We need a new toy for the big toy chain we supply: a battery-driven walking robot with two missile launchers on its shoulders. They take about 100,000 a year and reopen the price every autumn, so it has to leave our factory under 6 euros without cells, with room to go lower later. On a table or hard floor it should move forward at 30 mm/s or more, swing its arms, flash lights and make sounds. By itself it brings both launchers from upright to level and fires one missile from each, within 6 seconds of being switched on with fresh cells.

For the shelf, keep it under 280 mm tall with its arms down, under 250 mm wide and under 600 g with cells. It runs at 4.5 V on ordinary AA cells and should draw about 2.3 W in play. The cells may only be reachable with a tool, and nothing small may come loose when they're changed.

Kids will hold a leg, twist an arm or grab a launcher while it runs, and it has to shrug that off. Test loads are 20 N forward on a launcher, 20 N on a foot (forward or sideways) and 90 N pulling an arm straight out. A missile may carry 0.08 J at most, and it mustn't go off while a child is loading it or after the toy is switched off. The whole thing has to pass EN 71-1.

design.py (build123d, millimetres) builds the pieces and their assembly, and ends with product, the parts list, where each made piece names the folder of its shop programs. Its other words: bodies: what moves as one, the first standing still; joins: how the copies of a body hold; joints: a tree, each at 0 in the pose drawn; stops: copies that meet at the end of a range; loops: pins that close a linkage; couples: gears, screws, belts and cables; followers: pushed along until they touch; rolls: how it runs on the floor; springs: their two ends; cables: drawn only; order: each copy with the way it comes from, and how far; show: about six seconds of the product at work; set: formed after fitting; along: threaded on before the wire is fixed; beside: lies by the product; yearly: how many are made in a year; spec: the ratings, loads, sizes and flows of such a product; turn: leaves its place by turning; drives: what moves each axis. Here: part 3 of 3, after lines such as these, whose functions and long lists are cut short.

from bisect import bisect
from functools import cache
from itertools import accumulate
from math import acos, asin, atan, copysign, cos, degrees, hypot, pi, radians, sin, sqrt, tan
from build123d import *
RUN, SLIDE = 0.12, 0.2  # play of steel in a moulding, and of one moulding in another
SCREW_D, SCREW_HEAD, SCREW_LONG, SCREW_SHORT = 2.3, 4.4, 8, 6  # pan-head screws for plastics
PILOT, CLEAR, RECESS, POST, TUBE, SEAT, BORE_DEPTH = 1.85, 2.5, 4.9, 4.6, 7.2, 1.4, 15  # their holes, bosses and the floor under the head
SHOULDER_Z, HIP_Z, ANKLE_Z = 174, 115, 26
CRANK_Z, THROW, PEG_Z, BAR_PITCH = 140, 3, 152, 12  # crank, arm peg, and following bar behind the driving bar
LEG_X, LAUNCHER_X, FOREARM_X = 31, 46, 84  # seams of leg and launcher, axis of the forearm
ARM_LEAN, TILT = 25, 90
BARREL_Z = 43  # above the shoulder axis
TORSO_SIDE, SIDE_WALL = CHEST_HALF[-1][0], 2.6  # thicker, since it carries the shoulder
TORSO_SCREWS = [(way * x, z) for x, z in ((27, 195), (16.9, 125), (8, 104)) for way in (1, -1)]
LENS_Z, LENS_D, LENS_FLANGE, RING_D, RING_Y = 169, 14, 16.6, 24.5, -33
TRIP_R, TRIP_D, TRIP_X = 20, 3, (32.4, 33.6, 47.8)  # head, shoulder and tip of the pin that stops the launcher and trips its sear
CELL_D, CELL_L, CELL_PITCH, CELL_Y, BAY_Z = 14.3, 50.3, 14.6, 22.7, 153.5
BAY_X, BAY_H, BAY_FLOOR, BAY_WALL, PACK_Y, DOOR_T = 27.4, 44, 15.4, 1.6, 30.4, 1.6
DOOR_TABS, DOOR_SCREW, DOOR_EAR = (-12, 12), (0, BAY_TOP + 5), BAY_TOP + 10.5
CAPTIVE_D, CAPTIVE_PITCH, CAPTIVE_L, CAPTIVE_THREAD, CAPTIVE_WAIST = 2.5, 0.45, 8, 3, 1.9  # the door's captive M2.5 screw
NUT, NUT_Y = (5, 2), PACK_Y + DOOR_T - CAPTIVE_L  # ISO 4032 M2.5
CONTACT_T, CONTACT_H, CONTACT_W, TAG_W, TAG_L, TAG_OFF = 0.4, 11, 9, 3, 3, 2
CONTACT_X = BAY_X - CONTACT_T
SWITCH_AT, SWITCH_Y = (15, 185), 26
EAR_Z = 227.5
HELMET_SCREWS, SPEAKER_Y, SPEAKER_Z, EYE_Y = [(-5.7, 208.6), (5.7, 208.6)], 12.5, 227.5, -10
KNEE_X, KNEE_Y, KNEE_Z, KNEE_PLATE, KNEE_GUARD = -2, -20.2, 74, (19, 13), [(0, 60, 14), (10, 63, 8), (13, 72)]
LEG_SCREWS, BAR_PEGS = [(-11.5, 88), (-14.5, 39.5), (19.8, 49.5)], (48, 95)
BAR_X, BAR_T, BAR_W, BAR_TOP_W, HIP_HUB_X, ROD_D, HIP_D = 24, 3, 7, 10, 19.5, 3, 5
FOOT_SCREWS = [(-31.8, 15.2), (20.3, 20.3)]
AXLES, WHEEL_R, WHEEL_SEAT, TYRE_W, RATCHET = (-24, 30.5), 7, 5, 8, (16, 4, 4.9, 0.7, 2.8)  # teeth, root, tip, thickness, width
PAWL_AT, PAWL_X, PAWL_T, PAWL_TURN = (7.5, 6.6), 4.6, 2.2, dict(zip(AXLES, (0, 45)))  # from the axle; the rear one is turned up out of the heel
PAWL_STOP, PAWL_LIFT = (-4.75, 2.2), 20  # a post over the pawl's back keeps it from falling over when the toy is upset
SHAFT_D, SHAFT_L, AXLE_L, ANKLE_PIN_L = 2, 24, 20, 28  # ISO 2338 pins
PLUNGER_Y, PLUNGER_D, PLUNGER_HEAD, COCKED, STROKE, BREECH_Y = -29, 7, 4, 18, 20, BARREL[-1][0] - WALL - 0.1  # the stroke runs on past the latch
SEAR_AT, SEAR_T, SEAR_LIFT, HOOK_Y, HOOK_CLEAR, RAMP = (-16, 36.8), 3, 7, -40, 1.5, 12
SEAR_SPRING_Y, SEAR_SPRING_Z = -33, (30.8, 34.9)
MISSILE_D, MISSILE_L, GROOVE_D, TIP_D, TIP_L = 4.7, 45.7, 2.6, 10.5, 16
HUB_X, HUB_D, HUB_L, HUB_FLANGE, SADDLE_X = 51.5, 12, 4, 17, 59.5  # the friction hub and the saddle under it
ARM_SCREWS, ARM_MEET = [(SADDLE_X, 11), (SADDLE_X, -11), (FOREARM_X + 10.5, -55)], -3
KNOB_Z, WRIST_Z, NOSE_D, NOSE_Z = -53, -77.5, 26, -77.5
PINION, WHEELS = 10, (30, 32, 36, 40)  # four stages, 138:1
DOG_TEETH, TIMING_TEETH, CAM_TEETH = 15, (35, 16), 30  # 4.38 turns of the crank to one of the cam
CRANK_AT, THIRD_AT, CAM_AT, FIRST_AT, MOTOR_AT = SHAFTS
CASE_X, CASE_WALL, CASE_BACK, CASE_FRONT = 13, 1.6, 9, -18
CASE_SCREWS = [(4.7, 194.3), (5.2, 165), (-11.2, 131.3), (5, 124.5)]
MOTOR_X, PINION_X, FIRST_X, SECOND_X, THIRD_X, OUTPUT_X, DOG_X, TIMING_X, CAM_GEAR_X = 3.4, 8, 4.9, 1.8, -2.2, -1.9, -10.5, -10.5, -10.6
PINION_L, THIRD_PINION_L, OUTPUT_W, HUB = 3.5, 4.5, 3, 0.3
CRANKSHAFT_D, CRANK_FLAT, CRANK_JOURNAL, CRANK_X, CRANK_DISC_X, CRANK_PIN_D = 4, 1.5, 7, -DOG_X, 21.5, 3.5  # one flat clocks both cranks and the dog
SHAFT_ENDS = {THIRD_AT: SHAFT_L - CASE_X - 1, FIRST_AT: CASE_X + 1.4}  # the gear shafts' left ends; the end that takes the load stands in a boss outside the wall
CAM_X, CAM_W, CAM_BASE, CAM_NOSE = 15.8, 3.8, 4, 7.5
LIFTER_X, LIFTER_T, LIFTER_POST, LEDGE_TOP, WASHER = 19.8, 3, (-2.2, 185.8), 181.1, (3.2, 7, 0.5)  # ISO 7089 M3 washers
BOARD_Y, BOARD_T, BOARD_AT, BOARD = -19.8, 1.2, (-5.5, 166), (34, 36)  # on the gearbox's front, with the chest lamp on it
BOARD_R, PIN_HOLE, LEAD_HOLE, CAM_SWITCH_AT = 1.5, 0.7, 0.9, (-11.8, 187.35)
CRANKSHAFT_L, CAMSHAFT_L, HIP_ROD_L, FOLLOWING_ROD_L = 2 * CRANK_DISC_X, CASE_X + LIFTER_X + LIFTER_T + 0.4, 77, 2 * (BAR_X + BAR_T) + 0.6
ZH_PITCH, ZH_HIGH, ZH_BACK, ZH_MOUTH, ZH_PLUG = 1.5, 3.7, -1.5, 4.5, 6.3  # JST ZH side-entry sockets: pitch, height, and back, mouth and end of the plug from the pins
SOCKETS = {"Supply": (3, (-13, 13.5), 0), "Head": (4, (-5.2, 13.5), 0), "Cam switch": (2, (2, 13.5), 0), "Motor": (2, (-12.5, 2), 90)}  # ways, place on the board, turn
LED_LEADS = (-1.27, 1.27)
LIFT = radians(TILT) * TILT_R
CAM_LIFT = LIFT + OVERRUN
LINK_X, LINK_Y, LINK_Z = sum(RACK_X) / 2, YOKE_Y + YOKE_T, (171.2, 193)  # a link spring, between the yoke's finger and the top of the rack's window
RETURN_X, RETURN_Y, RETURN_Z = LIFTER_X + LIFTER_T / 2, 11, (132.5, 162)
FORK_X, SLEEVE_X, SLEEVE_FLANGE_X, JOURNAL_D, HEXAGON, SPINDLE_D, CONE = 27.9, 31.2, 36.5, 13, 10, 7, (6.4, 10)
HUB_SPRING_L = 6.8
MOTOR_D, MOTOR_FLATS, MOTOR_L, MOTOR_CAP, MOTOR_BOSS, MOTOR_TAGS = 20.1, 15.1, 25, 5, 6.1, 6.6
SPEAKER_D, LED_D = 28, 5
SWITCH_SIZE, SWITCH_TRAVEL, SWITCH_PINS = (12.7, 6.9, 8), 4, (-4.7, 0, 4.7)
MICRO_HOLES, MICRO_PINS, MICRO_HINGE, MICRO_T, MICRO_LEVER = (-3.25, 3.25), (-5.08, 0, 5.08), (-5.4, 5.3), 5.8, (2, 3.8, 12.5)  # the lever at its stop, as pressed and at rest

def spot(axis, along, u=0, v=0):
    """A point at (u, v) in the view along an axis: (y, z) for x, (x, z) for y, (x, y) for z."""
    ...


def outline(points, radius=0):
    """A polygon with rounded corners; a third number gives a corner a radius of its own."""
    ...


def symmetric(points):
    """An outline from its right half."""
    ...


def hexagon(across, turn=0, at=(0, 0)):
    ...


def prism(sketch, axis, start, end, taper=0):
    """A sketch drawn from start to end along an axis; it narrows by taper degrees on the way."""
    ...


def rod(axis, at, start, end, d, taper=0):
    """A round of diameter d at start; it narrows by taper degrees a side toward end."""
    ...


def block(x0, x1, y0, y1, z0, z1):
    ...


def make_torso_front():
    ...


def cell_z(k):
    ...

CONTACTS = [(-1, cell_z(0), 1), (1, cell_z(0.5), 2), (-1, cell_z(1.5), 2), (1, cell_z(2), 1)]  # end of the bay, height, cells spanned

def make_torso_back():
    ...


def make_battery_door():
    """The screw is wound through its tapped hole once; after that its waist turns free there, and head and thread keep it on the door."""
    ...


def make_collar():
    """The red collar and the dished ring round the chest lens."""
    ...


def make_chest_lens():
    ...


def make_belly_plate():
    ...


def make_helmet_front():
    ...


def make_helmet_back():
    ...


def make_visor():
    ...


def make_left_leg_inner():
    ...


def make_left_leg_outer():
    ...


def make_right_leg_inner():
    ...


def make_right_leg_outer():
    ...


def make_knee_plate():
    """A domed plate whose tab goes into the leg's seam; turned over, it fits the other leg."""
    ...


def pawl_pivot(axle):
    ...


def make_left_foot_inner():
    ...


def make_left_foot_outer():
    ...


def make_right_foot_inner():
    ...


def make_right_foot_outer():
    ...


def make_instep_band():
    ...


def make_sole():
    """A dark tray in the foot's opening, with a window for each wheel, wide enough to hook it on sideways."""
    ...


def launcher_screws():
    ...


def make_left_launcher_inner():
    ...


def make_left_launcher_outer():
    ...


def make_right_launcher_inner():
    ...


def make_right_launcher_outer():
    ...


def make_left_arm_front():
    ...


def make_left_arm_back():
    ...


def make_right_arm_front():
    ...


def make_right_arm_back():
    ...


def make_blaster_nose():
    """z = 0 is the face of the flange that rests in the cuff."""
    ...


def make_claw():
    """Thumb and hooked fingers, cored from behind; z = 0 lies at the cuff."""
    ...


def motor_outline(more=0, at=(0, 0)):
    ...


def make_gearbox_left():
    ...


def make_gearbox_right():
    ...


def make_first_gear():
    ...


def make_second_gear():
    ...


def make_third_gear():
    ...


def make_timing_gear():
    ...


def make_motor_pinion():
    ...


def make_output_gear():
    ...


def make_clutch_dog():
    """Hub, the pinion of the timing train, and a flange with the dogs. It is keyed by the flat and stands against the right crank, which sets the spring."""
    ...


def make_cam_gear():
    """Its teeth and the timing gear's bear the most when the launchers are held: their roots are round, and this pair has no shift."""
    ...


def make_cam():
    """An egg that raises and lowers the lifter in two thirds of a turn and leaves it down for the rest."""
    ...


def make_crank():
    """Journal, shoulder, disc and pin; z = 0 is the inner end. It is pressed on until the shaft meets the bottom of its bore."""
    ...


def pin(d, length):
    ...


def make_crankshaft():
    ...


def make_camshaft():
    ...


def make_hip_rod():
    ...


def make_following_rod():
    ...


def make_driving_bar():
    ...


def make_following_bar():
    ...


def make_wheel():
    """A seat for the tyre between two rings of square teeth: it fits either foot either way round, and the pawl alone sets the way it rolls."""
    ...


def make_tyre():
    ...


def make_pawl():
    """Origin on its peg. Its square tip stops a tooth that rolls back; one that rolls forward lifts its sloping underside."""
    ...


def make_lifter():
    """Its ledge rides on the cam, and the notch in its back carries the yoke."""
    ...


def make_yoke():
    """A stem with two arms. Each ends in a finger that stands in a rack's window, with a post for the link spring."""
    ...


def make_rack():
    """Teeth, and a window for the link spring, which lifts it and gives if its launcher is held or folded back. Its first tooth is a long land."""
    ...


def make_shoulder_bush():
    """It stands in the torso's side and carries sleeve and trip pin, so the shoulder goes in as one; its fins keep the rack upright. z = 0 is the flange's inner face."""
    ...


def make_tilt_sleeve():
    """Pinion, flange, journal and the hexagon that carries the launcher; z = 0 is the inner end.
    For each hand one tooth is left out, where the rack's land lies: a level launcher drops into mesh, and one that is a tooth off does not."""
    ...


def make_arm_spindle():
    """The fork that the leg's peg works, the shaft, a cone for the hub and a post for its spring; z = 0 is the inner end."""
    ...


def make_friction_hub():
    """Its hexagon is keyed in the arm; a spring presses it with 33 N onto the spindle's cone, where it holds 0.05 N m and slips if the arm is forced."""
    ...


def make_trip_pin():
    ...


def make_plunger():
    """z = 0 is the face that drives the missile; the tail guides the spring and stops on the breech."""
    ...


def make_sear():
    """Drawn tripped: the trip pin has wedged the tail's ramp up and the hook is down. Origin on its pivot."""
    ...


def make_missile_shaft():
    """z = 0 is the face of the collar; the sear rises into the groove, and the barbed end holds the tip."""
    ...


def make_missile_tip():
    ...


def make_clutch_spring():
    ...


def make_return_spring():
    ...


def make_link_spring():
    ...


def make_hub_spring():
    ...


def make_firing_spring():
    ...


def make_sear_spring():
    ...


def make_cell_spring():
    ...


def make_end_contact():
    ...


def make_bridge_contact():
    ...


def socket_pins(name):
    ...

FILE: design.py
def lamp_holes():
    return [(x - BOARD_AT[0], LENS_Z - BOARD_AT[1]) for x in LED_LEADS]


def make_board():
    """It slides into the gearbox's rails until its tab meets their end."""
    u, v, tab = BOARD[0] / 2, BOARD[1] / 2, -CASE_X - BOARD_AT[0]
    with BuildPart() as board:
        with BuildSketch():
            add(outline([(u, v), (-u, v), (-u, 4 - v), (tab - 3.5, -v - 1.6), (tab, -v - 1.6, 0.5), (tab, -v, 0.5), (u, -v)], BOARD_R))
            with Locations(*[at for name in SOCKETS for at in socket_pins(name)]):
                Circle(PIN_HOLE / 2, mode=Mode.SUBTRACT)
            with Locations(*lamp_holes()):
                Circle(LEAD_HOLE / 2, mode=Mode.SUBTRACT)
        extrude(amount=BOARD_T)
    return board.part


# ---------------------------------------------------------------- bought parts
def make_screw(length):
    r, high = SCREW_D / 2, 1.9
    with BuildPart() as screw:
        with BuildSketch(Plane.XZ):
            add(outline([(0, -length), (0.25, -length), (r, 1.84 - length), (r, 0), (SCREW_HEAD / 2, 0), (SCREW_HEAD / 2, 1.1), (1.45, high), (0, high)]))
        revolve(axis=Axis.Z)
        with Locations((0, 0, high)):
            for turn in (0, 90):
                Box(2.2, 0.5, 2, rotation=(0, 0, turn), mode=Mode.SUBTRACT)
    return screw.part


def make_door_screw():
    r, waist, neck = CAPTIVE_D / 2, CAPTIVE_WAIST / 2, CAPTIVE_THREAD - CAPTIVE_L
    with BuildPart() as screw:
        with BuildSketch(Plane.XZ):
            add(outline([(0, -CAPTIVE_L), (r - 0.3, -CAPTIVE_L), (r, 0.3 - CAPTIVE_L), (r, neck), (waist, neck), (waist, 0), (2.5, 0), (2.5, 0.9), (1.45, 2.1), (0, 2.1)]))
        revolve(axis=Axis.Z)
        with Locations((0, 0, 2.1)):
            for turn in (0, 90):
                Box(2.4, 0.5, 2.2, rotation=(0, 0, turn), mode=Mode.SUBTRACT)
    return screw.part


def make_door_nut():
    with BuildPart() as nut:
        add(prism(hexagon(NUT[0]), "z", 0, NUT[1]))
        Hole(CAPTIVE_D / 2)
    return nut.part


def plug_nose(ways, more=0):
    """The part of a plug that enters its socket, with the rib that keys it."""
    half = ZH_PITCH * (ways - 1) / 2 + 0.9 + more
    return prism(symmetric([(half, 0.5 - more), (half, 2.8 + more), (0.4 + more, 2.8 + more), (0.4 + more, 3.2 + more)]), "y", 0.7, ZH_MOUTH)


def make_socket(ways):
    """z = 0 is the board's face; the mouth looks along +y."""
    half = ZH_PITCH * (ways - 1) / 2
    with BuildPart() as socket:
        add(block(-half - 1.5, half + 1.5, ZH_BACK, ZH_MOUTH, 0, ZH_HIGH))
        add(plug_nose(ways, -0.015), mode=Mode.SUBTRACT)  # it grips its plug
        add([rod("z", (n * ZH_PITCH - half, 0), 0, -2.7, 0.5) for n in range(ways)])
    return socket.part


def make_plug(ways):
    half = ZH_PITCH * (ways - 1) / 2
    with BuildPart() as plug:
        add(plug_nose(ways))
        add(block(-half - 1.5, half + 1.5, ZH_MOUTH, ZH_PLUG, 0.2, ZH_HIGH - 0.2))
    return plug.part


def make_washer():
    with BuildPart() as washer:
        Cylinder(WASHER[1] / 2, WASHER[2], align=(Align.CENTER, Align.CENTER, Align.MIN))
        Hole(WASHER[0] / 2)
    return washer.part


def make_cell():
    with BuildPart() as cell:
        with BuildSketch(Plane.XZ):
            add(outline([(0, 0), (CELL_D / 2, 0, 0.5), (CELL_D / 2, CELL_L - 1.2, 0.5), (2.55, CELL_L - 1.2), (2.55, CELL_L), (0, CELL_L)]))
        revolve(axis=Axis.Z)
    return cell.part


def make_motor():
    with BuildPart() as motor:
        add(prism(motor_outline(), "z", 0, MOTOR_CAP - MOTOR_L))
        fillet(motor.faces().sort_by(Axis.Z)[-1].edges(), 0.9)
        add(prism(motor_outline(-0.5), "z", MOTOR_CAP - MOTOR_L, -MOTOR_L))  # plastic end cap
        add(rod("z", (0, 0), -MOTOR_L - 1.5, 1.6, MOTOR_BOSS))
        add(rod("z", (0, 0), -2.6, 2, SHAFT_D + 0.04), mode=Mode.SUBTRACT)
        add([block(x - 0.2, x + 0.2, -1, 1, -MOTOR_L, -MOTOR_L - 3) for x in (-MOTOR_TAGS, MOTOR_TAGS)])
    return motor.part


def make_motor_shaft():
    with BuildPart() as shaft:
        add(rod("z", (0, 0), -2.5, 9, SHAFT_D))
        chamfer(shaft.edges().group_by(Axis.Z)[-1], 0.2)
    return shaft.part


def make_speaker():
    r = SPEAKER_D / 2
    with BuildPart() as speaker:
        with BuildSketch(Plane.XZ):  # gasket, cone, basket and magnet
            add(outline([(0, -1), (4.9, -1.9), (r - 2, -0.6), (r - 2, 0), (r, 0), (r, -1.1), (r - 2.3, -1.1), (r - 2.6, -3.1), (6.75, -3.1), (6.75, -5, 0.5), (0, -5)]))
        revolve(axis=Axis.Z)
        add(block(-2.6, 2.6, -10.7, -7, -3, -3.7))  # solder pads
    return speaker.part


def make_lamp():
    with BuildPart() as lamp:
        with BuildSketch(Plane.XZ):
            add(outline([(0, 0), (2.9, 0), (2.9, 1), (LED_D / 2, 1), (LED_D / 2, 8.6, LED_D / 2 - 0.1), (0, 8.6)]))
        revolve(axis=Axis.Z)
        add([block(x - 0.25, x + 0.25, -0.25, 0.25, -4, 0) for x in LED_LEADS])
    return lamp.part


def make_power_switch():
    long, wide, high = SWITCH_SIZE
    with BuildPart() as switch:
        add(block(-long / 2, long / 2, -wide / 2, wide / 2, 0, high))
        add(block(-2.1 - SWITCH_TRAVEL / 2, 2.1 + SWITCH_TRAVEL / 2, -1.6, 1.6, high - 1, high), mode=Mode.SUBTRACT)
        add([block(x - 0.6, x + 0.6, -0.2, 0.2, -3.2, 0) for x in SWITCH_PINS])
    return switch.part


def make_power_slider():
    with BuildPart() as slider:
        add(block(-SWITCH_TRAVEL / 2 - 2, -SWITCH_TRAVEL / 2 + 2, -1.5, 1.5, SWITCH_SIZE[2] - 0.95, SWITCH_SIZE[2] + 4))
    return slider.part


def make_cam_switch():
    with BuildPart() as switch:
        add(block(-6.4, 6.4, -1.5, 5, 0, MICRO_T))
        chamfer(switch.edges().filter_by(Axis.Z), 0.4)
        add([rod("z", (x, 0), 0, MICRO_T, 2) for x in MICRO_HOLES], mode=Mode.SUBTRACT)
        add([rod("z", MICRO_HINGE, 1.2, MICRO_T - 1.2, 1.3), block(-2.75, -0.25, 2.2, 5, 2.05, 3.75)], mode=Mode.SUBTRACT)
        add([block(x - 0.25, x + 0.25, -5, -1.5, 2.3, 3.5) for x in MICRO_PINS])
    return switch.part


def make_cam_switch_lever():
    with BuildPart() as lever:
        with Locations(Location((*MICRO_HINGE, MICRO_T / 2), (0, 0, MICRO_LEVER[1]))):
            Cylinder(0.6, 3.2)
            with Locations((5.4, 0, 0)):
                Box(10.8, 0.3, 3.2)
        add(rod("y", (-1.5, MICRO_T / 2), 3.4, 5.5, 1.6))
    return lever.part


# ---------------------------------------------------------------- places
HANDS = {"left": 1, "right": -1}
ARM = Pos(0, 0, SHOULDER_Z) * Rot(-ARM_LEAN, 0, 0)


def across(x, at, turn=0, way=1):
    """A piece whose z runs along x, outward on the side given by way; its y points up."""
    return Location(Plane((way * x, *at), x_dir=(0, way, 0), z_dir=(way, 0, 0))) * Rot(0, 0, turn)


def facing(axis, along, at, side):
    return Location(Plane(spot(axis, along, *at), x_dir=(0, 1, 0) if axis == "x" else (1, 0, 0), z_dir=spot(axis, side)))


def meshed(at, count, turn, next_at, next_count):
    """The angle at which the next gear's teeth lie in the gaps of this one."""
    line = degrees(atan((next_at[0] - at[0]) / (at[1] - next_at[1]))) + 90
    return line + 180 - (0.5 - (line - turn) * count / 360) * 360 / next_count


THIRD_TURN = meshed(CRANK_AT, WHEELS[3], 0, THIRD_AT, PINION)
SECOND_TURN = meshed(THIRD_AT, WHEELS[2], THIRD_TURN, CAM_AT, PINION)
FIRST_TURN = meshed(CAM_AT, WHEELS[1], SECOND_TURN, FIRST_AT, PINION)
MOTOR_TURN = meshed(FIRST_AT, WHEELS[0], FIRST_TURN, MOTOR_AT, PINION)
TIMING_TURN = meshed(CRANK_AT, DOG_TEETH, 0, THIRD_AT, TIMING_TEETH[0])
CAM_GEAR_TURN = meshed(THIRD_AT, TIMING_TEETH[1], TIMING_TURN, CAM_AT, CAM_TEETH)
LAMP_Y = BOARD_Y - 3.8
ON_BOARD = facing("y", BOARD_Y, BOARD_AT, -1)
SOCKET_AT = {name: ON_BOARD * Location((*at, BOARD_T), (0, 0, turn)) for name, (_, at, turn) in SOCKETS.items()}
MISSILE_LEAN = degrees(atan((TIP_D - MISSILE_D) / 2 / (MISSILE_L + 3.7)))

if __name__ == "__main__":
    long_screw, short_screw, lamp, cell = make_screw(SCREW_LONG), make_screw(SCREW_SHORT), make_lamp(), make_cell()
    crank, rack, bush, driving_bar, following_bar = make_crank(), make_rack(), make_shoulder_bush(), make_driving_bar(), make_following_bar()
    knee_plate, instep_band, sole, wheel, tyre, pawl = make_knee_plate(), make_instep_band(), make_sole(), make_wheel(), make_tyre(), make_pawl()
    sleeve, spindle, hub, trip_pin, plunger, sear = make_tilt_sleeve(), make_arm_spindle(), make_friction_hub(), make_trip_pin(), make_plunger(), make_sear()
    firing_spring, sear_spring, cell_spring, missile_shaft, missile_tip = make_firing_spring(), make_sear_spring(), make_cell_spring(), make_missile_shaft(), make_missile_tip()
    gear_shaft, axle, ankle_pin, end_contact, bridge_contact = pin(SHAFT_D, SHAFT_L), pin(SHAFT_D, AXLE_L), pin(ROD_D, ANKLE_PIN_L), make_end_contact(), make_bridge_contact()
    washer, hub_spring, link_spring, ways = make_washer(), make_hub_spring(), make_link_spring(), list(HANDS.values())
    sockets, plugs = ({count: make(count) for count in (2, 3, 4)} for make in (make_socket, make_plug))
    legs, launchers = {way: Pos(way * LEG_X, 0, 0) for way in ways}, {way: Pos(way * LAUNCHER_X, 0, SHOULDER_Z) for way in ways}
    axles = [(way, y) for way in ways for y in AXLES]
    contacts = {cells: [Location(Plane((way * BAY_X, BAY_FLOOR, z), x_dir=(0, 0, way), z_dir=(-way, 0, 0))) for way, z, span in CONTACTS if span == cells] for cells in (1, 2)}
    power_switch = facing("y", SWITCH_Y - SWITCH_SIZE[2], SWITCH_AT, 1)
    missiles = [Pos(way * (LEG_X - 13), 53, MISSILE_D / 2 - 0.09) * Rot(0, 0, -way * 28) * Rot(MISSILE_LEAN - 90, 0, 0) * Pos(0, 0, MISSILE_L) for way in ways]
    assembly = Compound(children=[
        Location() * make_torso_back(),  # Torso back-1
        Location() * make_torso_front(),  # Torso front-1
        *[facing("y", SEAT, at, 1) * long_screw for at in TORSO_SCREWS],  # Torso screw
        Location() * make_collar(),  # Collar-1
        facing("y", RING_Y - 0.5, (0, LENS_Z), -1) * make_chest_lens(),  # Chest lens-1
        Location() * make_belly_plate(),  # Belly plate-1
        facing("y", LAMP_Y, (0, LENS_Z), -1) * lamp,  # Chest lamp-1
        Location() * make_battery_door(),  # Battery door-1
        facing("y", PACK_Y + DOOR_T, DOOR_SCREW, 1) * make_door_screw(),  # Door screw-1
        facing("y", NUT_Y, DOOR_SCREW, 1) * make_door_nut(),  # Door nut-1
        *[place * end_contact for place in contacts[1]],  # End contact
        *[place * bridge_contact for place in contacts[2]],  # Bridge contact
        *[across(-CONTACT_X, (CELL_Y, cell_z(k)), 0, (-1) ** k) * cell_spring for k in range(3)],  # Cell spring
        *[across(CONTACT_X - CELL_L, (CELL_Y, cell_z(k)), 0, (-1) ** k) * cell for k in range(3)],  # Cell
        power_switch * make_power_switch(),  # Power switch-1
        power_switch * make_power_slider(),  # Power slider-1
        Location() * make_helmet_back(),  # Helmet back-1
        Location() * make_helmet_front(),  # Helmet front-1
        *[facing("y", SEAT, at, 1) * long_screw for at in HELMET_SCREWS],  # Helmet screw
        Location() * make_visor(),  # Visor-1
        facing("y", EYE_Y, (0, EAR_Z), -1) * lamp,  # Visor lamp-1
        facing("y", SPEAKER_Y, (0, SPEAKER_Z), 1) * Rot(0, 0, 180) * make_speaker(),  # Speaker-1

        Location() * make_gearbox_right(),  # Gearbox right-1
        Location() * make_gearbox_left(),  # Gearbox left-1
        *[facing("x", SEAT, at, 1) * long_screw for at in CASE_SCREWS],  # Gearbox screw
        across(MOTOR_X, MOTOR_AT) * make_motor(),  # Motor-1
        across(MOTOR_X, MOTOR_AT) * make_motor_shaft(),  # Motor shaft-1
        across(PINION_X, MOTOR_AT, MOTOR_TURN) * make_motor_pinion(),  # Motor pinion-1
        *[across(SHAFT_ENDS[at] - SHAFT_L, at) * gear_shaft for at in (FIRST_AT, THIRD_AT)],  # Gear shaft
        across(FIRST_X, FIRST_AT, FIRST_TURN) * make_first_gear(),  # First gear-1
        across(SECOND_X, CAM_AT, SECOND_TURN) * make_second_gear(),  # Second gear-1
        across(THIRD_X, THIRD_AT, THIRD_TURN) * make_third_gear(),  # Third gear-1
        across(OUTPUT_X, CRANK_AT) * make_output_gear(),  # Output gear-1
        across(DOG_X, CRANK_AT) * make_clutch_dog(),  # Clutch dog-1
        across(OUTPUT_X + OUTPUT_W, CRANK_AT) * make_clutch_spring(),  # Clutch spring-1
        across(-CRANKSHAFT_L / 2, CRANK_AT) * make_crankshaft(),  # Crankshaft-1
        *[across(CRANK_X, CRANK_AT, 90 - way * 90, way) * crank for way in ways],  # Crank
        across(TIMING_X, THIRD_AT, TIMING_TURN) * make_timing_gear(),  # Timing gear-1
        across(CAM_GEAR_X, CAM_AT, CAM_GEAR_TURN) * make_cam_gear(),  # Cam gear-1
        across(-CASE_X, CAM_AT) * make_camshaft(),  # Camshaft-1
        across(-CAM_X - CAM_W, CAM_AT, 0, -1) * make_cam(),  # Cam-1
        across(CASE_X, CAM_SWITCH_AT, 180) * make_cam_switch(),  # Cam switch-1
        across(CASE_X, CAM_SWITCH_AT, 180) * make_cam_switch_lever(),  # Cam switch lever-1
        ON_BOARD * make_board(),  # Board-1
        SOCKET_AT["Supply"] * sockets[SOCKETS["Supply"][0]],  # Supply socket-1
        SOCKET_AT["Supply"] * plugs[SOCKETS["Supply"][0]],  # Supply plug-1
        SOCKET_AT["Head"] * sockets[SOCKETS["Head"][0]],  # Head socket-1
        SOCKET_AT["Head"] * plugs[SOCKETS["Head"][0]],  # Head plug-1
        SOCKET_AT["Cam switch"] * sockets[SOCKETS["Cam switch"][0]],  # Cam switch socket-1
        SOCKET_AT["Cam switch"] * plugs[SOCKETS["Cam switch"][0]],  # Cam switch plug-1
        SOCKET_AT["Motor"] * sockets[SOCKETS["Motor"][0]],  # Motor socket-1
        SOCKET_AT["Motor"] * plugs[SOCKETS["Motor"][0]],  # Motor plug-1
        across(-HIP_ROD_L / 2, (0, HIP_Z)) * make_hip_rod(),  # Hip rod-1
        across(-FOLLOWING_ROD_L / 2, (BAR_PITCH, HIP_Z)) * make_following_rod(),  # Following rod-1
        Location() * make_yoke(),  # Yoke-1
        Location() * make_lifter(),  # Lifter-1
        across(LIFTER_X + LIFTER_T + SLIDE, LIFTER_POST) * washer,  # Lifter washer-1
        across(LIFTER_X + LIFTER_T + SLIDE + WASHER[2], LIFTER_POST) * short_screw,  # Lifter screw-1
        *[Pos(way * LINK_X, 0, 0) * rack for way in ways],  # Rack
        *[Pos(way * LINK_X, LINK_Y, LINK_Z[0]) * link_spring for way in ways],  # Link spring
        Pos(RETURN_X, RETURN_Y, RETURN_Z[0]) * make_return_spring(),  # Return spring-1
        *[across(BAR_X, (0, HIP_Z), 0, way) * driving_bar for way in ways],  # Driving bar
        *[across(BAR_X, (BAR_PITCH, HIP_Z), 0, way) * following_bar for way in ways],  # Following bar
        legs[1] * make_left_leg_inner(),  # Left leg inner-1
        legs[1] * make_left_leg_outer(),  # Left leg outer-1
        legs[-1] * make_right_leg_inner(),  # Right leg inner-1
        legs[-1] * make_right_leg_outer(),  # Right leg outer-1
        *[legs[way] * facing("x", -way * SEAT, at, -way) * short_screw for way in ways for at in LEG_SCREWS],  # Leg screw
        *[legs[way] * Pos(0, 0, KNEE_Z) * Rot(0, 90 - way * 90, 0) * Pos(0, 0, -KNEE_Z) * knee_plate for way in ways],  # Knee plate
        legs[1] * make_left_foot_inner(),  # Left foot inner-1
        legs[1] * make_left_foot_outer(),  # Left foot outer-1
        legs[-1] * make_right_foot_inner(),  # Right foot inner-1
        legs[-1] * make_right_foot_outer(),  # Right foot outer-1
        *[legs[way] * facing("x", -way * SEAT, at, -way) * short_screw for way in ways for at in FOOT_SCREWS],  # Foot screw
        *[legs[way] * instep_band for way in ways],  # Instep band
        *[legs[way] * sole for way in ways],  # Sole
        *[legs[way] * across(-ANKLE_PIN_L / 2, (y, ANKLE_Z)) * ankle_pin for way in ways for y in (0, BAR_PITCH)],  # Ankle pin
        *[legs[way] * across(-AXLE_L / 2, (y, WHEEL_R)) * axle for way, y in axles],  # Axle
        *[legs[way] * across(0, (y, WHEEL_R), PAWL_TURN[y]) * wheel for way, y in axles],  # Wheel
        *[legs[way] * across(0, (y, WHEEL_R)) * tyre for way, y in axles],  # Tyre
        *[legs[way] * across(way * (PAWL_X + PAWL_T / 2) - PAWL_T / 2, pawl_pivot(y), PAWL_TURN[y]) * pawl for way, y in axles],  # Pawl
        launchers[1] * make_left_launcher_inner(),  # Left launcher inner-1
        launchers[1] * make_left_launcher_outer(),  # Left launcher outer-1
        launchers[-1] * make_right_launcher_inner(),  # Right launcher inner-1
        launchers[-1] * make_right_launcher_outer(),  # Right launcher outer-1
        *[launchers[way] * facing("x", way * (meet - SEAT), at, -way) * short_screw for way in ways for at, meet in launcher_screws()],  # Launcher screw
        *[launchers[way] * facing("y", PLUNGER_Y, (0, BARREL_Z), 1) * plunger for way in ways],  # Plunger
        *[launchers[way] * facing("y", PLUNGER_Y + PLUNGER_HEAD, (0, BARREL_Z), 1) * firing_spring for way in ways],  # Firing spring
        *[launchers[way] * across(0, SEAR_AT) * sear for way in ways],  # Sear
        *[launchers[way] * Pos(0, SEAR_SPRING_Y, SEAR_SPRING_Z[0]) * sear_spring for way in ways],  # Sear spring
        *[across(TRIP_X[0], (0, SHOULDER_Z + TRIP_R), 0, way) * trip_pin for way in ways],  # Trip pin
        *[across(SLEEVE_FLANGE_X, (0, SHOULDER_Z), 0, way) * bush for way in ways],  # Shoulder bush
        *[across(SLEEVE_X, (0, SHOULDER_Z), 0, way) * sleeve for way in ways],  # Tilt sleeve
        *[across(FORK_X, (0, SHOULDER_Z), 0, way) * spindle for way in ways],  # Arm spindle
        *[ARM * across(HUB_X, (0, 0), 30, way) * hub for way in ways],  # Friction hub
        *[across(HUB_X + HUB_L, (0, SHOULDER_Z), 0, way) * hub_spring for way in ways],  # Hub spring
        *[across(HUB_X + HUB_L + HUB_SPRING_L, (0, SHOULDER_Z), 0, way) * washer for way in ways],  # Hub washer
        *[across(HUB_X + HUB_L + HUB_SPRING_L + WASHER[2], (0, SHOULDER_Z), 0, way) * short_screw for way in ways],  # Hub screw
        ARM * make_left_arm_front(),  # Left arm front-1
        ARM * make_left_arm_back(),  # Left arm back-1
        ARM * make_right_arm_front(),  # Right arm front-1
        ARM * make_right_arm_back(),  # Right arm back-1
        *[ARM * facing("y", ARM_MEET + SEAT, (way * x, z), 1) * long_screw for way in ways for x, z in ARM_SCREWS],  # Arm screw
        ARM * Pos(FOREARM_X, 0, WRIST_Z - 0.35) * make_claw(),  # Claw-1
        ARM * Pos(-FOREARM_X, 0, NOSE_Z) * make_blaster_nose(),  # Blaster nose-1
        *[place * missile_shaft for place in missiles],  # Missile shaft
        *[place * missile_tip for place in missiles],  # Missile tip
    ])

# ---------------------------------------------------------------- the product
WHITE, RED, BLACK, NATURAL, SMOKED = "#f1f2f8 plastic", "#dd2a1b plastic", "black plastic", "#efe9d8 plastic", "#15151d plastic"
MADE = [("ABS", WHITE, "Torso front, Torso back, Battery door, Helmet front, Helmet back, Claw, Blaster nose"),
        ("ABS", WHITE, ", ".join(f"{hand} {half}" for hand in ("Left", "Right") for half in (
            "leg inner", "leg outer", "foot inner", "foot outer", "launcher inner", "launcher outer", "arm front", "arm back"))),
        ("ABS", RED, "Collar, Belly plate, Knee plate, Instep band"), ("PC", SMOKED, "Visor, Chest lens"), ("ABS", BLACK, "Sole, Gearbox left, Gearbox right"),
        ("ABS", WHITE, "Following bar, Shoulder bush"), ("acetal (POM)", WHITE, "Driving bar"), ("PP", BLACK, "Missile shaft"), ("TPE", "#dd2a1b rubber", "Missile tip"), ("TPE", "black rubber", "Tyre"),
        ("acetal (POM)", NATURAL, "Motor pinion, First gear, Second gear, Third gear, Output gear, Clutch dog, Timing gear, Cam gear, Cam, Crank, Lifter, Yoke, Rack, Tilt sleeve, "
                                  "Arm spindle, Friction hub, Wheel, Pawl"), ("acetal (POM)", BLACK, "Plunger, Sear"),
        ("cold-heading steel C10C", "nickel", "Crankshaft, Camshaft, Hip rod, Following rod, Trip pin"), ("brass C260", "nickel", "End contact, Bridge contact"),
        ("stainless steel 304", "stainless steel", "Clutch spring, Return spring, Firing spring, Sear spring, Hub spring"), ("spring steel", "nickel", "Cell spring, Link spring"), ("FR4", "green", "Board")]
MOTOR, POWER_SWITCH, CAM_SWITCH = "brushed DC motor 130 with knurled shaft, 3 to 6 V, 9000 rpm at 4.5 V", "slide switch SPDT, 12.7 x 6.9, 4 mm travel, lever 4", "micro limit switch with lever 12.8 x 6.5 x 5.8, 1 A"
X, Y, Z, RIGHT, FRONT = [1, 0, 0], [0, 1, 0], [0, 0, 1], [-1, 0, 0], [0, -1, 0]
HIP_SWING = round(degrees(asin(THROW / (CRANK_Z - HIP_Z))) + 0.3, 1)
ARM_SWING = round(degrees(atan((PEG_Z - HIP_Z) * sin(radians(HIP_SWING)) / (SHOULDER_Z - PEG_Z))), 1)
ARM_POSES = [-105.5, 201.5]  # set by hand on the friction hub, until the forearm meets the launcher
LIFTER_RANGE = [-CAM_LIFT - 0.5, 0.3]  # its slots are a little longer than the cam's lift
CAM_RATIO = DOG_TEETH / TIMING_TEETH[0] * TIMING_TEETH[1] / CAM_TEETH
STRIDE = 2 * (HIP_Z - ANKLE_Z) * THROW / (CRANK_Z - HIP_Z)


def some(name, count, k=1):
    """The k-th run of count copies."""
    return [f"{name}-{count * (k - 1) + n + 1}" for n in range(count)]


def hinge(name, on, at, x=0, **more):
    return {"name": name, "type": "hinge", "on": on, "moves": name, "at": [x, *at], "axis": X, **more}


def put(copies, way=None, travel=30):
    return {"put": [copies] if isinstance(copies, str) else copies, **({"from": list(way), "travel": travel} if way else {})}


def walked(cycles):
    """Turn of the crank and way over the floor, for so many turns of the cam."""
    return {"crank": round(cycles * 360 / CAM_RATIO), "roll": round(cycles * 2 * STRIDE / CAM_RATIO)}


def one_side(hand):
    """Bodies, joins, joints and sub-assemblies of the leg, launcher and arm on one side."""
    way, k, name = HANDS[hand], 1 + (hand == "right"), hand.capitalize()
    hip, ankle, bar, rack, tilt, shoulder, arm, sear, plunger = (f"{hand} {joint}" for joint in ("hip", "ankle", "following bar", "rack", "tilt", "shoulder", "arm", "sear", "plunger"))
    wheels = [(f"{hand} {end} wheel", f"{hand} {end} pawl", 2 * k - 1 + n, y) for n, (end, y) in enumerate(zip(("front", "rear"), AXLES))]
    half = lambda part: f"{name} {part}-1"
    hand_piece, out, inward = "Claw-1" if way > 0 else "Blaster nose-1", [way, 0, 0], [-way, 0, 0]
    barrel = lambda y, z=BARREL_Z: [way * LAUNCHER_X, y, SHOULDER_Z + z]
    back = [0, cos(radians(ARM_LEAN)), -sin(radians(ARM_LEAN))]
    return {
        "bodies": {hip: [f"Driving bar-{k}", half("leg inner"), half("leg outer"), f"Knee plate-{k}", *some("Leg screw", 3, k)], bar: [f"Following bar-{k}"],
                   ankle: [half("foot inner"), half("foot outer"), f"Sole-{k}", f"Instep band-{k}", *some("Foot screw", 2, k), *some("Ankle pin", 2, k), *some("Axle", 2, k)],
                   tilt: [half("launcher inner"), half("launcher outer"), f"Tilt sleeve-{k}", f"Firing spring-{k}", f"Sear spring-{k}", *some("Launcher screw", 4, k)],
                   rack: [f"Rack-{k}"], sear: [f"Sear-{k}"], plunger: [f"Plunger-{k}"],
                   shoulder: [f"Arm spindle-{k}", f"Hub spring-{k}", f"Hub washer-{k}", f"Hub screw-{k}"], arm: [f"Friction hub-{k}", half("arm front"), half("arm back"), hand_piece, *some("Arm screw", 3, k)],
                   **{wheel: [f"Wheel-{n}", f"Tyre-{n}"] for wheel, _, n, _ in wheels}, **{pawl: [f"Pawl-{n}"] for _, pawl, n, _ in wheels}},
        "joins": [[f"Crank-{k}", "Crankshaft-1", "press"], [f"Trip pin-{k}", f"Shoulder bush-{k}", "press"], [f"Instep band-{k}", half("foot outer"), "glue"],
                  [f"Knee plate-{k}", half("leg inner"), "glue"], [f"Missile tip-{k}", f"Missile shaft-{k}", "overmould"],
                  [f"End contact-{k}", "Torso back-1", "stake"], [f"Bridge contact-{k}", "Torso back-1", "stake"],
                  *([f"Tyre-{n}", f"Wheel-{n}", "press"] for *_, n, _ in wheels)],
        "joints": [hinge(hip, "torso", (0, HIP_Z), way * BAR_X, range=[-HIP_SWING, HIP_SWING]), hinge(bar, "torso", (BAR_PITCH, HIP_Z), way * BAR_X, range=[-HIP_SWING, HIP_SWING]),
                   hinge(ankle, hip, (0, ANKLE_Z), way * BAR_X, range=[-HIP_SWING, HIP_SWING]), hinge(shoulder, "torso", (0, SHOULDER_Z), way * LAUNCHER_X, range=[-ARM_SWING, ARM_SWING]),
                   hinge(tilt, "torso", (0, SHOULDER_Z), way * TORSO_SIDE, range=[-TILT, 0]), hinge(sear, tilt, barrel(*SEAR_AT)[1:], way * LAUNCHER_X, range=[-SEAR_LIFT, 0.5]),
                   hinge(arm, shoulder, (0, SHOULDER_Z), way * HUB_X, range=ARM_POSES, holds_by=[f"Friction hub-{k}", f"Arm spindle-{k}"]),
                   {"name": rack, "type": "slide", "on": "torso", "moves": rack, "at": [way * LINK_X, LINK_Y, SHOULDER_Z], "axis": Z, "range": [-LIFT, 0]},
                   {"name": plunger, "type": "slide", "on": tilt, "moves": plunger, "at": barrel(PLUNGER_Y), "axis": Y, "range": [0, STROKE]},
                   *(hinge(wheel, ankle, (y, WHEEL_R), way * LEG_X) for wheel, _, _, y in wheels),
                   *(hinge(pawl, ankle, pawl_pivot(y), way * (LEG_X + PAWL_X + PAWL_T / 2), range=[-PAWL_LIFT, 1]) for _, pawl, _, y in wheels)],
        "stops": [{"joint": joint, "at": at, "between": [half("launcher inner"), f"Trip pin-{k}"]} for joint, end in ((tilt, TILT), (rack, LIFT)) for at in (-end, 0)]
        + [{"joint": plunger, "at": at, "between": [f"Plunger-{k}", half("launcher outer")]} for at in (0, STROKE)]
        + [{"joint": arm, "at": at, "between": [half(shell), half("launcher outer")]} for at, shell in zip(ARM_POSES, ("arm front", "arm back"))]
        + [{"joint": pawl, "at": -PAWL_LIFT, "between": [f"Pawl-{n}", half("foot outer")]} for _, pawl, n, _ in wheels]
        + [{"joint": sear, "at": -SEAR_LIFT, "between": [f"Sear-{k}", half("launcher outer")]}],
        "loops": [{"type": "slot", "between": [hip, "crank"], "at": [way * (BAR_X + BAR_T / 2), 0, CRANK_Z + way * THROW], "axis": X, "along": Z},
                  {"between": [bar, ankle], "at": [way * (BAR_X + BAR_T / 2), BAR_PITCH, ANKLE_Z], "axis": X},
                  {"type": "slot", "between": [shoulder, hip], "at": [way * (FORK_X + BAR_T / 2), 0, PEG_Z], "axis": X, "along": Z}],
        "couples": [{"follows": tilt, "drive": rack, "ratio": TILT / LIFT, "between": [f"Tilt sleeve-{k}", f"Rack-{k}"]}],
        "followers": [{"joint": rack, "between": [f"Rack-{k}", "Yoke-1"], "toward": 1}, {"joint": sear, "between": [f"Sear-{k}", f"Trip pin-{k}"], "toward": -1},
                      *({"joint": pawl, "between": [f"Pawl-{n}", f"Wheel-{n}"], "toward": 1} for _, pawl, n, _ in wheels)],
        "springs": [{"copy": f"Link spring-{k}", "from": ["lifter", [way * LINK_X, LINK_Y, LINK_Z[0]]], "to": [rack, [way * LINK_X, LINK_Y, LINK_Z[1]]]},
                    {"copy": f"Firing spring-{k}", "from": [tilt, barrel(BREECH_Y)], "to": [plunger, barrel(PLUNGER_Y + PLUNGER_HEAD)]},
                    {"copy": f"Sear spring-{k}", "from": [tilt, barrel(SEAR_SPRING_Y, SEAR_SPRING_Z[0])], "to": [sear, barrel(SEAR_SPRING_Y, SEAR_SPRING_Z[1])]},
                    {"copy": f"Hub spring-{k}", "from": [shoulder, [way * (HUB_X + HUB_L + HUB_SPRING_L), 0, SHOULDER_Z]], "to": [arm, [way * (HUB_X + HUB_L), 0, SHOULDER_Z]]}],
        "wheels": [[wheel, f"Tyre-{n}"] for wheel, _, n, _ in wheels],
        "order": [*({"group": wheel, "steps": [put(f"Wheel-{n}"), put(f"Tyre-{n}", X, 12)]} for wheel, _, n, _ in wheels),
                  {"group": f"{hand} leg", "steps": [
                      put(half("foot outer")), put(some("Axle", 2, k) + some("Ankle pin", 2, k), inward, 35), put([f"Pawl-{n}" for *_, n, _ in wheels], inward),
                      *(put(f"@{wheel}", inward) for wheel, *_ in wheels), {"put": [f"Sole-{k}"], "path": [[-way * 1.5, 0, 0], [0, 0, -20]]},
                      put([f"Driving bar-{k}", f"Following bar-{k}"], inward), put(half("foot inner"), inward),
                      put(some("Foot screw", 2, k), inward), put(f"Instep band-{k}", FRONT), put(half("leg outer"), out, 40),
                      put(half("leg inner"), inward, 40), put(some("Leg screw", 3, k), inward), put(f"Knee plate-{k}", FRONT)]},
                  {"group": f"{hand} missile", "steps": [put(f"Missile shaft-{k}"), put(f"Missile tip-{k}", [way * sin(radians(28)), cos(radians(28)), 0])]},
                  {"group": f"{hand} plunger", "steps": [put(f"Plunger-{k}"), put(f"Firing spring-{k}", Y, 40)]},
                  {"group": f"{hand} bush", "steps": [put(f"Shoulder bush-{k}"), put(f"Trip pin-{k}", inward)]},
                  {"group": f"{hand} arm", "steps": [
                      put(half("launcher outer")), put(f"Sear-{k}", inward), put(f"Sear spring-{k}", inward), put(f"@{hand} plunger", inward), put(half("launcher inner"), inward),
                      put(some("Launcher screw", 4, k), inward), put(f"@{hand} bush", inward), put(f"Tilt sleeve-{k}", inward), put(f"Arm spindle-{k}", inward, 40), put(f"Friction hub-{k}", out),
                      put(f"Hub spring-{k}", out), put(f"Hub washer-{k}", out), put(f"Hub screw-{k}", out), {"put": [half("arm front")], "path": [[-4.5 * v for v in back], [0, -70, -11]]}, put(hand_piece, back),
                      put(half("arm back"), back, 60), put(some("Arm screw", 3, k), back, 40)]}]}


SIDES = [one_side(hand) for hand in HANDS]
both = lambda key: [item for side in SIDES for item in side[key]]


def plug_at(name, n, out=0):
    """Where the n-th wire leaves a plug, or a point so much further out."""
    return tuple((SOCKET_AT[name] * Pos(ZH_PITCH * (n - (SOCKETS[name][0] - 1) / 2), ZH_PLUG + out, ZH_HIGH / 2)).position)


def wire(colour, *points, d=0.9):
    return {"d": d, "finish": f"{colour} plastic", "through": [["torso", [round(v, 2) for v in point]] for point in points]}


def over_motor(n):
    """From behind the yoke, over the motor's cup and down into the supply plug."""
    x = plug_at("Supply", n)[0]
    return (x, 14.2, 188.5), (x, 11, 192.8), (x, 4, 194.8), (x, -8, 195.3), (x, -15.5, 194), (x, -20.3, 191.7), (x, -22.4, 188.6), plug_at("Supply", n)


def to_head(n, lane, deep, *rest):
    """From the head plug, over the gearbox and through the neck."""
    x = plug_at("Head", n)[0]
    return plug_at("Head", n), plug_at("Head", n, 2), (x, -21, 191.8), (x + 1, -15.5, 195.2), ((x + lane) / 2, deep - 6.5, 197.3), (lane, deep - 0.8, 201), (lane, deep, 209), *rest


# One rail: three AA cells, 4.5 V, 0.4 A walking and 0.7 A with the clutch slipping and sound and lamps on. The slide switch lies in its plus lead.
# On the board it passes a 0.75 A resettable fuse and a MOSFET that guards against reversed cells. Plugs and sockets bear 1 A, the 26 AWG wires 2 A.
# Parking: the sequence chip bridges the slide switch with a MOSFET and reads it. Switched off, it takes the launchers straight back to their stowed place,
# backwards if they were rising, so that nothing fires, and lets go of the supply within 1.5 s; so it does too when the cells run low. They are loaded there, with the sears off the trip pins.
# Motor: a bridge of four MOSFETs of 4 A. Speaker: a voice chip with 40 s of sound, and a transistor. Visor lamp: a MOSFET and a resistor. Chest lamp: it stands on the board, on a pin of the chip.
# Cam switch: an input of that chip, closed to minus while the lifter is up, which times the firing sound and the parking.
# The four plugs are pushed in while the chest is off; no wire goes to the chest or crosses a joint
CABLES = [
    wire("red", (BAY_X - 2.5, 13.1, cell_z(2) - TAG_OFF), (25.3, 12.8, 171), (25, 13.1, 177), (22.4, 13.9, 181.8), (18, 13.9, 184), (SWITCH_AT[0], 15, SWITCH_AT[1]), d=1.1),
    wire("red", (SWITCH_AT[0], 15, SWITCH_AT[1]), (11, 13.6, 183), (4, 14.5, 181), (-8, 15, 181), (-15, 15.2, 182), *over_motor(1), d=1.1),
    wire("orange", (SWITCH_AT[0] + SWITCH_PINS[2], 15.4, SWITCH_AT[1]), (17, 16.1, 182.4), (11, 16.3, 180.3), (4, 16.4, 180.3), (-8, 16.8, 182.5), (-14, 16.6, 184.3), *over_motor(2), d=1.1),
    wire("black", (2.5 - BAY_X, 13.1, cell_z(0) + TAG_OFF), (-22, 12.8, 145), (-20, 12.9, 153), (-20, 12.9, 166), (-20, 13, 178), (-20, 14.2, 183.5), *over_motor(0), d=1.1),
    wire("red", plug_at("Motor", 0), (-27.3, -21.8, 167.3), (-29, -18, 167.8), (-27.6, -11, 170), (-26.2, -3, 175), (-25.6, 0.8, 179.8), (-24.3, MOTOR_AT[0] + MOTOR_TAGS, MOTOR_AT[1]), d=1.1),
    wire("black", plug_at("Motor", 1), (-27.3, -21.8, 169.2), (-29, -18.2, 171.3), (-27.8, -14.3, 176), (-25.8, -12.3, 180.5), (-24.3, MOTOR_AT[0] - MOTOR_TAGS, MOTOR_AT[1]), d=1.1),
    *(wire("yellow", *to_head(n, lane, -2.2, (lane, 1, 215.5), (lane, SPEAKER_Y - 3.8, SPEAKER_Z - 9))) for n, lane in enumerate(LED_LEADS)),
    *(wire("blue", *to_head(n, lane, -4, (lane, -4.5, 218), (lane, EYE_Y + 3.8, EAR_Z))) for n, lane in enumerate(LED_LEADS, 2)),
    *(wire("white", plug_at("Cam switch", n), (1.5 * n - 3.7, -22.5, 189), (1.5 * n - 0.5, -20.8, 192.3 - n), (5.5, -16.5 - 2 * n, 194.8 - n), (10.5, y - 3.8, 196), (14.3, y - 1.2, 195), (CASE_X + MICRO_T / 2, y, CAM_SWITCH_AT[1] + 4.8))
      for n, y in enumerate((CAM_SWITCH_AT[0] - MICRO_PINS[0], CAM_SWITCH_AT[0])))]

product = {
    "name": "Walking toy robot with two missile launchers",
    "yearly": 100000,
    "pieces": {
        **{name: {"folder": name.lower().replace(" ", "_"), "material": material, "finish": finish, **({"set": True} if "contact" in name else {})} for material, finish, names in MADE for name in names.split(", ")},
        **{f"{place} screw": {"bought": f"TAPPING {SCREW_D}x{SCREW_LONG}"} for place in ("Torso", "Helmet", "Gearbox", "Arm")},
        **{f"{place} screw": {"bought": f"TAPPING {SCREW_D}x{SCREW_SHORT}"} for place in ("Leg", "Foot", "Launcher", "Hub", "Lifter")},
        "Door screw": {"bought": "captive pan-head screw M2.5x8, waisted, 3 of thread", "material": "zinc steel", "finish": "zinc steel", "grams": 0.45,
                       "threads": [{"male": True, "d": CAPTIVE_D, "pitch": CAPTIVE_PITCH, "from": [0, 0, CAPTIVE_THREAD - CAPTIVE_L], "to": [0, 0, -CAPTIVE_L]}]},
        "Door nut": {"bought": "ISO4032 M2.5"},
        **{f"{name} {part}": {"bought": f"JST ZH {kind}, {ways} ways, 1 A", "material": "PA6", "finish": NATURAL, "grams": round(0.04 * (ways + 1), 2)}
           for name, (ways, _, _) in SOCKETS.items() for part, kind in (("socket", "side-entry board socket"), ("plug", "crimp plug"))},
        "Hub washer": {"bought": "ISO7089 M3"}, "Lifter washer": {"bought": "ISO7089 M3"},
        "Gear shaft": {"bought": f"ISO2338 {SHAFT_D}x{SHAFT_L}"}, "Axle": {"bought": f"ISO2338 {SHAFT_D}x{AXLE_L}"}, "Ankle pin": {"bought": f"ISO2338 {ROD_D}x{ANKLE_PIN_L}"},
        "Cell": {"bought": "CELL AA"}, "Chest lamp": {"bought": "LED 5"}, "Visor lamp": {"bought": "LED 5"},
        "Motor": {"bought": MOTOR, "material": "steel", "finish": "zinc steel", "grams": 16.6}, "Motor shaft": {"bought": MOTOR, "material": "steel", "finish": "steel", "grams": 0.27},
        "Speaker": {"bought": "mylar speaker 28 mm, 32 ohm 0.5 W", "material": "zinc steel", "finish": "zinc steel", "grams": 5.5},
        "Power switch": {"bought": POWER_SWITCH, "material": "zinc steel", "finish": "zinc steel", "grams": 1.54}, "Power slider": {"bought": POWER_SWITCH, "material": "pom", "finish": BLACK, "grams": 0.3},
        "Cam switch": {"bought": CAM_SWITCH, "material": "pbt", "finish": BLACK, "grams": 0.52},
        "Cam switch lever": {"bought": CAM_SWITCH, "material": "stainless steel 301", "finish": "stainless steel", "grams": 0.1}},
    "bodies": {
        "torso": ["Torso back-1"], "motor": ["Motor shaft-1", "Motor pinion-1"], "first gear": ["First gear-1"], "second gear": ["Second gear-1"], "third gear": ["Third gear-1"],
        "crank": ["Crankshaft-1", "Clutch dog-1", "Output gear-1", "Clutch spring-1", *some("Crank", 2)],  # the output gear is loose, and clicks over its dogs if a leg is held
        "timing gear": ["Timing gear-1"], "cam": ["Camshaft-1", "Cam gear-1", "Cam-1"],
        "lifter": ["Lifter-1", "Yoke-1", *some("Link spring", 2)], "cam switch": ["Cam switch lever-1"], "power": ["Power slider-1"], **SIDES[0]["bodies"], **SIDES[1]["bodies"]},
    "joins": [["Motor pinion-1", "Motor shaft-1", "press"], ["Clutch dog-1", "Crankshaft-1", "press"], ["Cam gear-1", "Camshaft-1", "press"], ["Cam-1", "Camshaft-1", "press"],
              ["Hip rod-1", "Gearbox right-1", "press"], ["Following rod-1", "Gearbox right-1", "press"], ["Door nut-1", "Torso back-1", "press"],
              *(join for name in SOCKETS for join in ([f"{name} socket-1", "Board-1", "solder"], [f"{name} plug-1", f"{name} socket-1", "press"])),
              ["Cam switch-1", "Gearbox left-1", "glue"], ["Collar-1", "Torso front-1", "glue"], ["Belly plate-1", "Torso front-1", "glue"], ["Chest lamp-1", "Board-1", "solder"],
              ["Visor-1", "Helmet front-1", "glue"], ["Visor lamp-1", "Visor-1", "glue"], ["Speaker-1", "Helmet back-1", "glue"], ["Power switch-1", "Torso back-1", "glue"],
              ["Cell spring-1", "End contact-1", "solder"], ["Cell spring-2", "Bridge contact-1", "solder"], ["Cell spring-3", "Bridge contact-2", "solder"], *both("joins")],
    "joints": [hinge("crank", "torso", CRANK_AT), hinge("third gear", "torso", THIRD_AT), hinge("second gear", "torso", CAM_AT, SECOND_X), hinge("first gear", "torso", FIRST_AT, FIRST_X),
               hinge("motor", "torso", MOTOR_AT, MOTOR_X), hinge("timing gear", "torso", THIRD_AT, TIMING_X), hinge("cam", "torso", CAM_AT),
               {"name": "lifter", "type": "slide", "on": "torso", "moves": "lifter", "at": [RETURN_X, *LIFTER_POST], "axis": Z, "range": LIFTER_RANGE},
               hinge("cam switch", "torso", (CAM_SWITCH_AT[0] - MICRO_HINGE[0], CAM_SWITCH_AT[1] - MICRO_HINGE[1]), CASE_X + MICRO_T / 2, range=[a - MICRO_LEVER[1] for a in MICRO_LEVER[::2]]),
               {"name": "power", "type": "slide", "on": "torso", "moves": "power", "at": [SWITCH_AT[0], SWITCH_Y, SWITCH_AT[1]], "axis": X, "range": [0, SWITCH_TRAVEL]}, *both("joints")],
    "stops": [*({"joint": "lifter", "at": at, "between": ["Lifter-1", "Gearbox left-1"]} for at in LIFTER_RANGE), *both("stops")],
    "loops": both("loops"),
    "couples": [{"follows": "third gear", "drive": "crank", "ratio": -WHEELS[3] / PINION, "between": ["Third gear-1", "Output gear-1"]},
                {"follows": "second gear", "drive": "third gear", "ratio": -WHEELS[2] / PINION, "between": ["Second gear-1", "Third gear-1"]},
                {"follows": "first gear", "drive": "second gear", "ratio": -WHEELS[1] / PINION, "between": ["First gear-1", "Second gear-1"]},
                {"follows": "motor", "drive": "first gear", "ratio": -WHEELS[0] / PINION, "between": ["Motor pinion-1", "First gear-1"]},
                {"follows": "timing gear", "drive": "crank", "ratio": -DOG_TEETH / TIMING_TEETH[0], "between": ["Timing gear-1", "Clutch dog-1"]},
                {"follows": "cam", "drive": "timing gear", "ratio": -TIMING_TEETH[1] / CAM_TEETH, "between": ["Cam gear-1", "Timing gear-1"]}, *both("couples")],
    "followers": [{"joint": "lifter", "between": ["Lifter-1", "Cam-1"], "toward": -1}, {"joint": "cam switch", "between": ["Cam switch lever-1", "Lifter-1"], "toward": 1}, *both("followers")],
    "springs": [{"copy": "Return spring-1", "from": ["torso", [RETURN_X, RETURN_Y, RETURN_Z[0]]], "to": ["lifter", [RETURN_X, RETURN_Y, RETURN_Z[1]]]}, *both("springs")],
    "rolls": {"along": FRONT, "wheels": both("wheels")},
    # 0.7 mN m at the motor, 138:1 and four meshes of 90% give 0.064 N m; the clutch limits the peak.
    "drives": [{"joint": "crank", "by": ["Motor-1", "Motor shaft-1"], "rated": 0.064, "peak": 0.12, "speed": 390}],
    "cables": CABLES,
    "order": [
        {"group": "motor", "steps": [put(["Motor-1", "Motor shaft-1"]), put("Motor pinion-1", X)]},
        {"group": "camshaft", "steps": [put("Camshaft-1"), put("Cam gear-1", RIGHT)]},
        {"group": "crankshaft", "steps": [put("Crankshaft-1"), put("Clutch dog-1", RIGHT)]},
        {"group": "yoke", "steps": [put("Yoke-1"), put(some("Link spring", 2), Z, 15), put("Rack-1", X), put("Rack-2", RIGHT)]},  # each spring is held short while its rack goes on
        {"group": "board", "steps": [put("Board-1"), put([f"{name} socket-1" for name in SOCKETS], FRONT), put("Chest lamp-1", FRONT)]},
        *both("order"),
        {"group": "works", "steps": [
            put("Gearbox right-1"), put(["Hip rod-1", "Following rod-1"], X, 70), put(some("Gear shaft", 2), X), put("@camshaft", X, 40), put("Timing gear-1", X), put("@crankshaft", X, 50), put("Output gear-1", X),
            put("Clutch spring-1", X), put("Third gear-1", X), put("@motor", X, 45), put("Second gear-1", X), put("First gear-1", X), put("Gearbox left-1", X, 35), put(some("Gearbox screw", 4), X),
            put(["Cam switch-1", "Cam switch lever-1"], X), put("Crank-1", X), put("Crank-2", RIGHT), put("Cam-1", X), put("@board", RIGHT, 45),
            put("Motor plug-1", RIGHT, 8), put("Cam switch plug-1", Z, 8), put("Lifter-1", X), put("Lifter washer-1", X), put("Lifter screw-1", X), put("Return spring-1", X),
            put("@left leg", X, 40), put("@right leg", RIGHT, 40)]},
        {"group": "helmet back", "steps": [put("Helmet back-1"), put("Speaker-1", FRONT)]},
        *({"group": f"contact {n}", "steps": [put(plate), put(f"Cell spring-{n}", X if n % 2 else RIGHT)]} for n, plate in enumerate(("End contact-1", *some("Bridge contact", 2)), 1)),
        {"group": "head", "steps": [put("Helmet front-1"), put("Visor-1", Y), put("Visor lamp-1", Y), put("@helmet back", Y), put(some("Helmet screw", 2), Y)]},
        {"group": "chest", "steps": [put("Torso front-1"), put("Chest lens-1", FRONT), put("Collar-1", FRONT), put("Belly plate-1", FRONT)]},
        put("Torso back-1"), *(put(f"@contact {n}", Y) for n in (1, 2, 3)), put("End contact-2", Y), put(["Power switch-1", "Power slider-1"], FRONT, 40), put("Door nut-1", FRONT, 40),
        put("@yoke", FRONT, 40), put("@works", FRONT, 90),  # the back shell lies open, and each group stays where it is laid
        *({"put": [f"@{hand} arm"], "turn": {"at": [0, 0, PEG_Z], "axis": X, "angle": 35}, "path": [[0, -4, 5.7], [0, -80, 0]]} for hand in HANDS),  # fork over the peg, then swung home
        put("@head", FRONT, 50), put(["Supply plug-1", "Head plug-1"], Z, 5), put("@chest", FRONT, 70), put(some("Torso screw", 6), Y, 40),
        put(some("Cell", 3), Y), {"put": ["Battery door-1"], "path": [[0, 0, 2], [0, 20, 0]]}, put("Door screw-1", Y),
        put("@left missile", Z), put("@right missile", Z)],
    "show": [{"move": {"power": SWITCH_TRAVEL}, "seconds": 0.3}, {"light": True, "seconds": 0.7}, {"move": walked(1), "seconds": 4.1, "steady": True}, {"light": True, "seconds": 0.9}],
    "beside": [*some("Missile shaft", 2), *some("Missile tip", 2)],
    "spec": {"size": [220, None, 250], "grams": 580, "volts": 4.5, "watts": 2.3,
             "loads": [{"on": "Left launcher outer-1", "newtons": 20, "way": FRONT, "at": [LAUNCHER_X + 5, 0, SHOULDER_Z + BARREL_Z + 10]},  # a child's push, and the EN 71-1 pull
                       {"on": "Left foot outer-1", "newtons": 20, "way": X, "at": [LEG_X + 22, 0, 10]},
                       {"on": "Left arm front-1", "newtons": 90, "way": X, "at": [70, -10, SHOULDER_Z]}]},
}
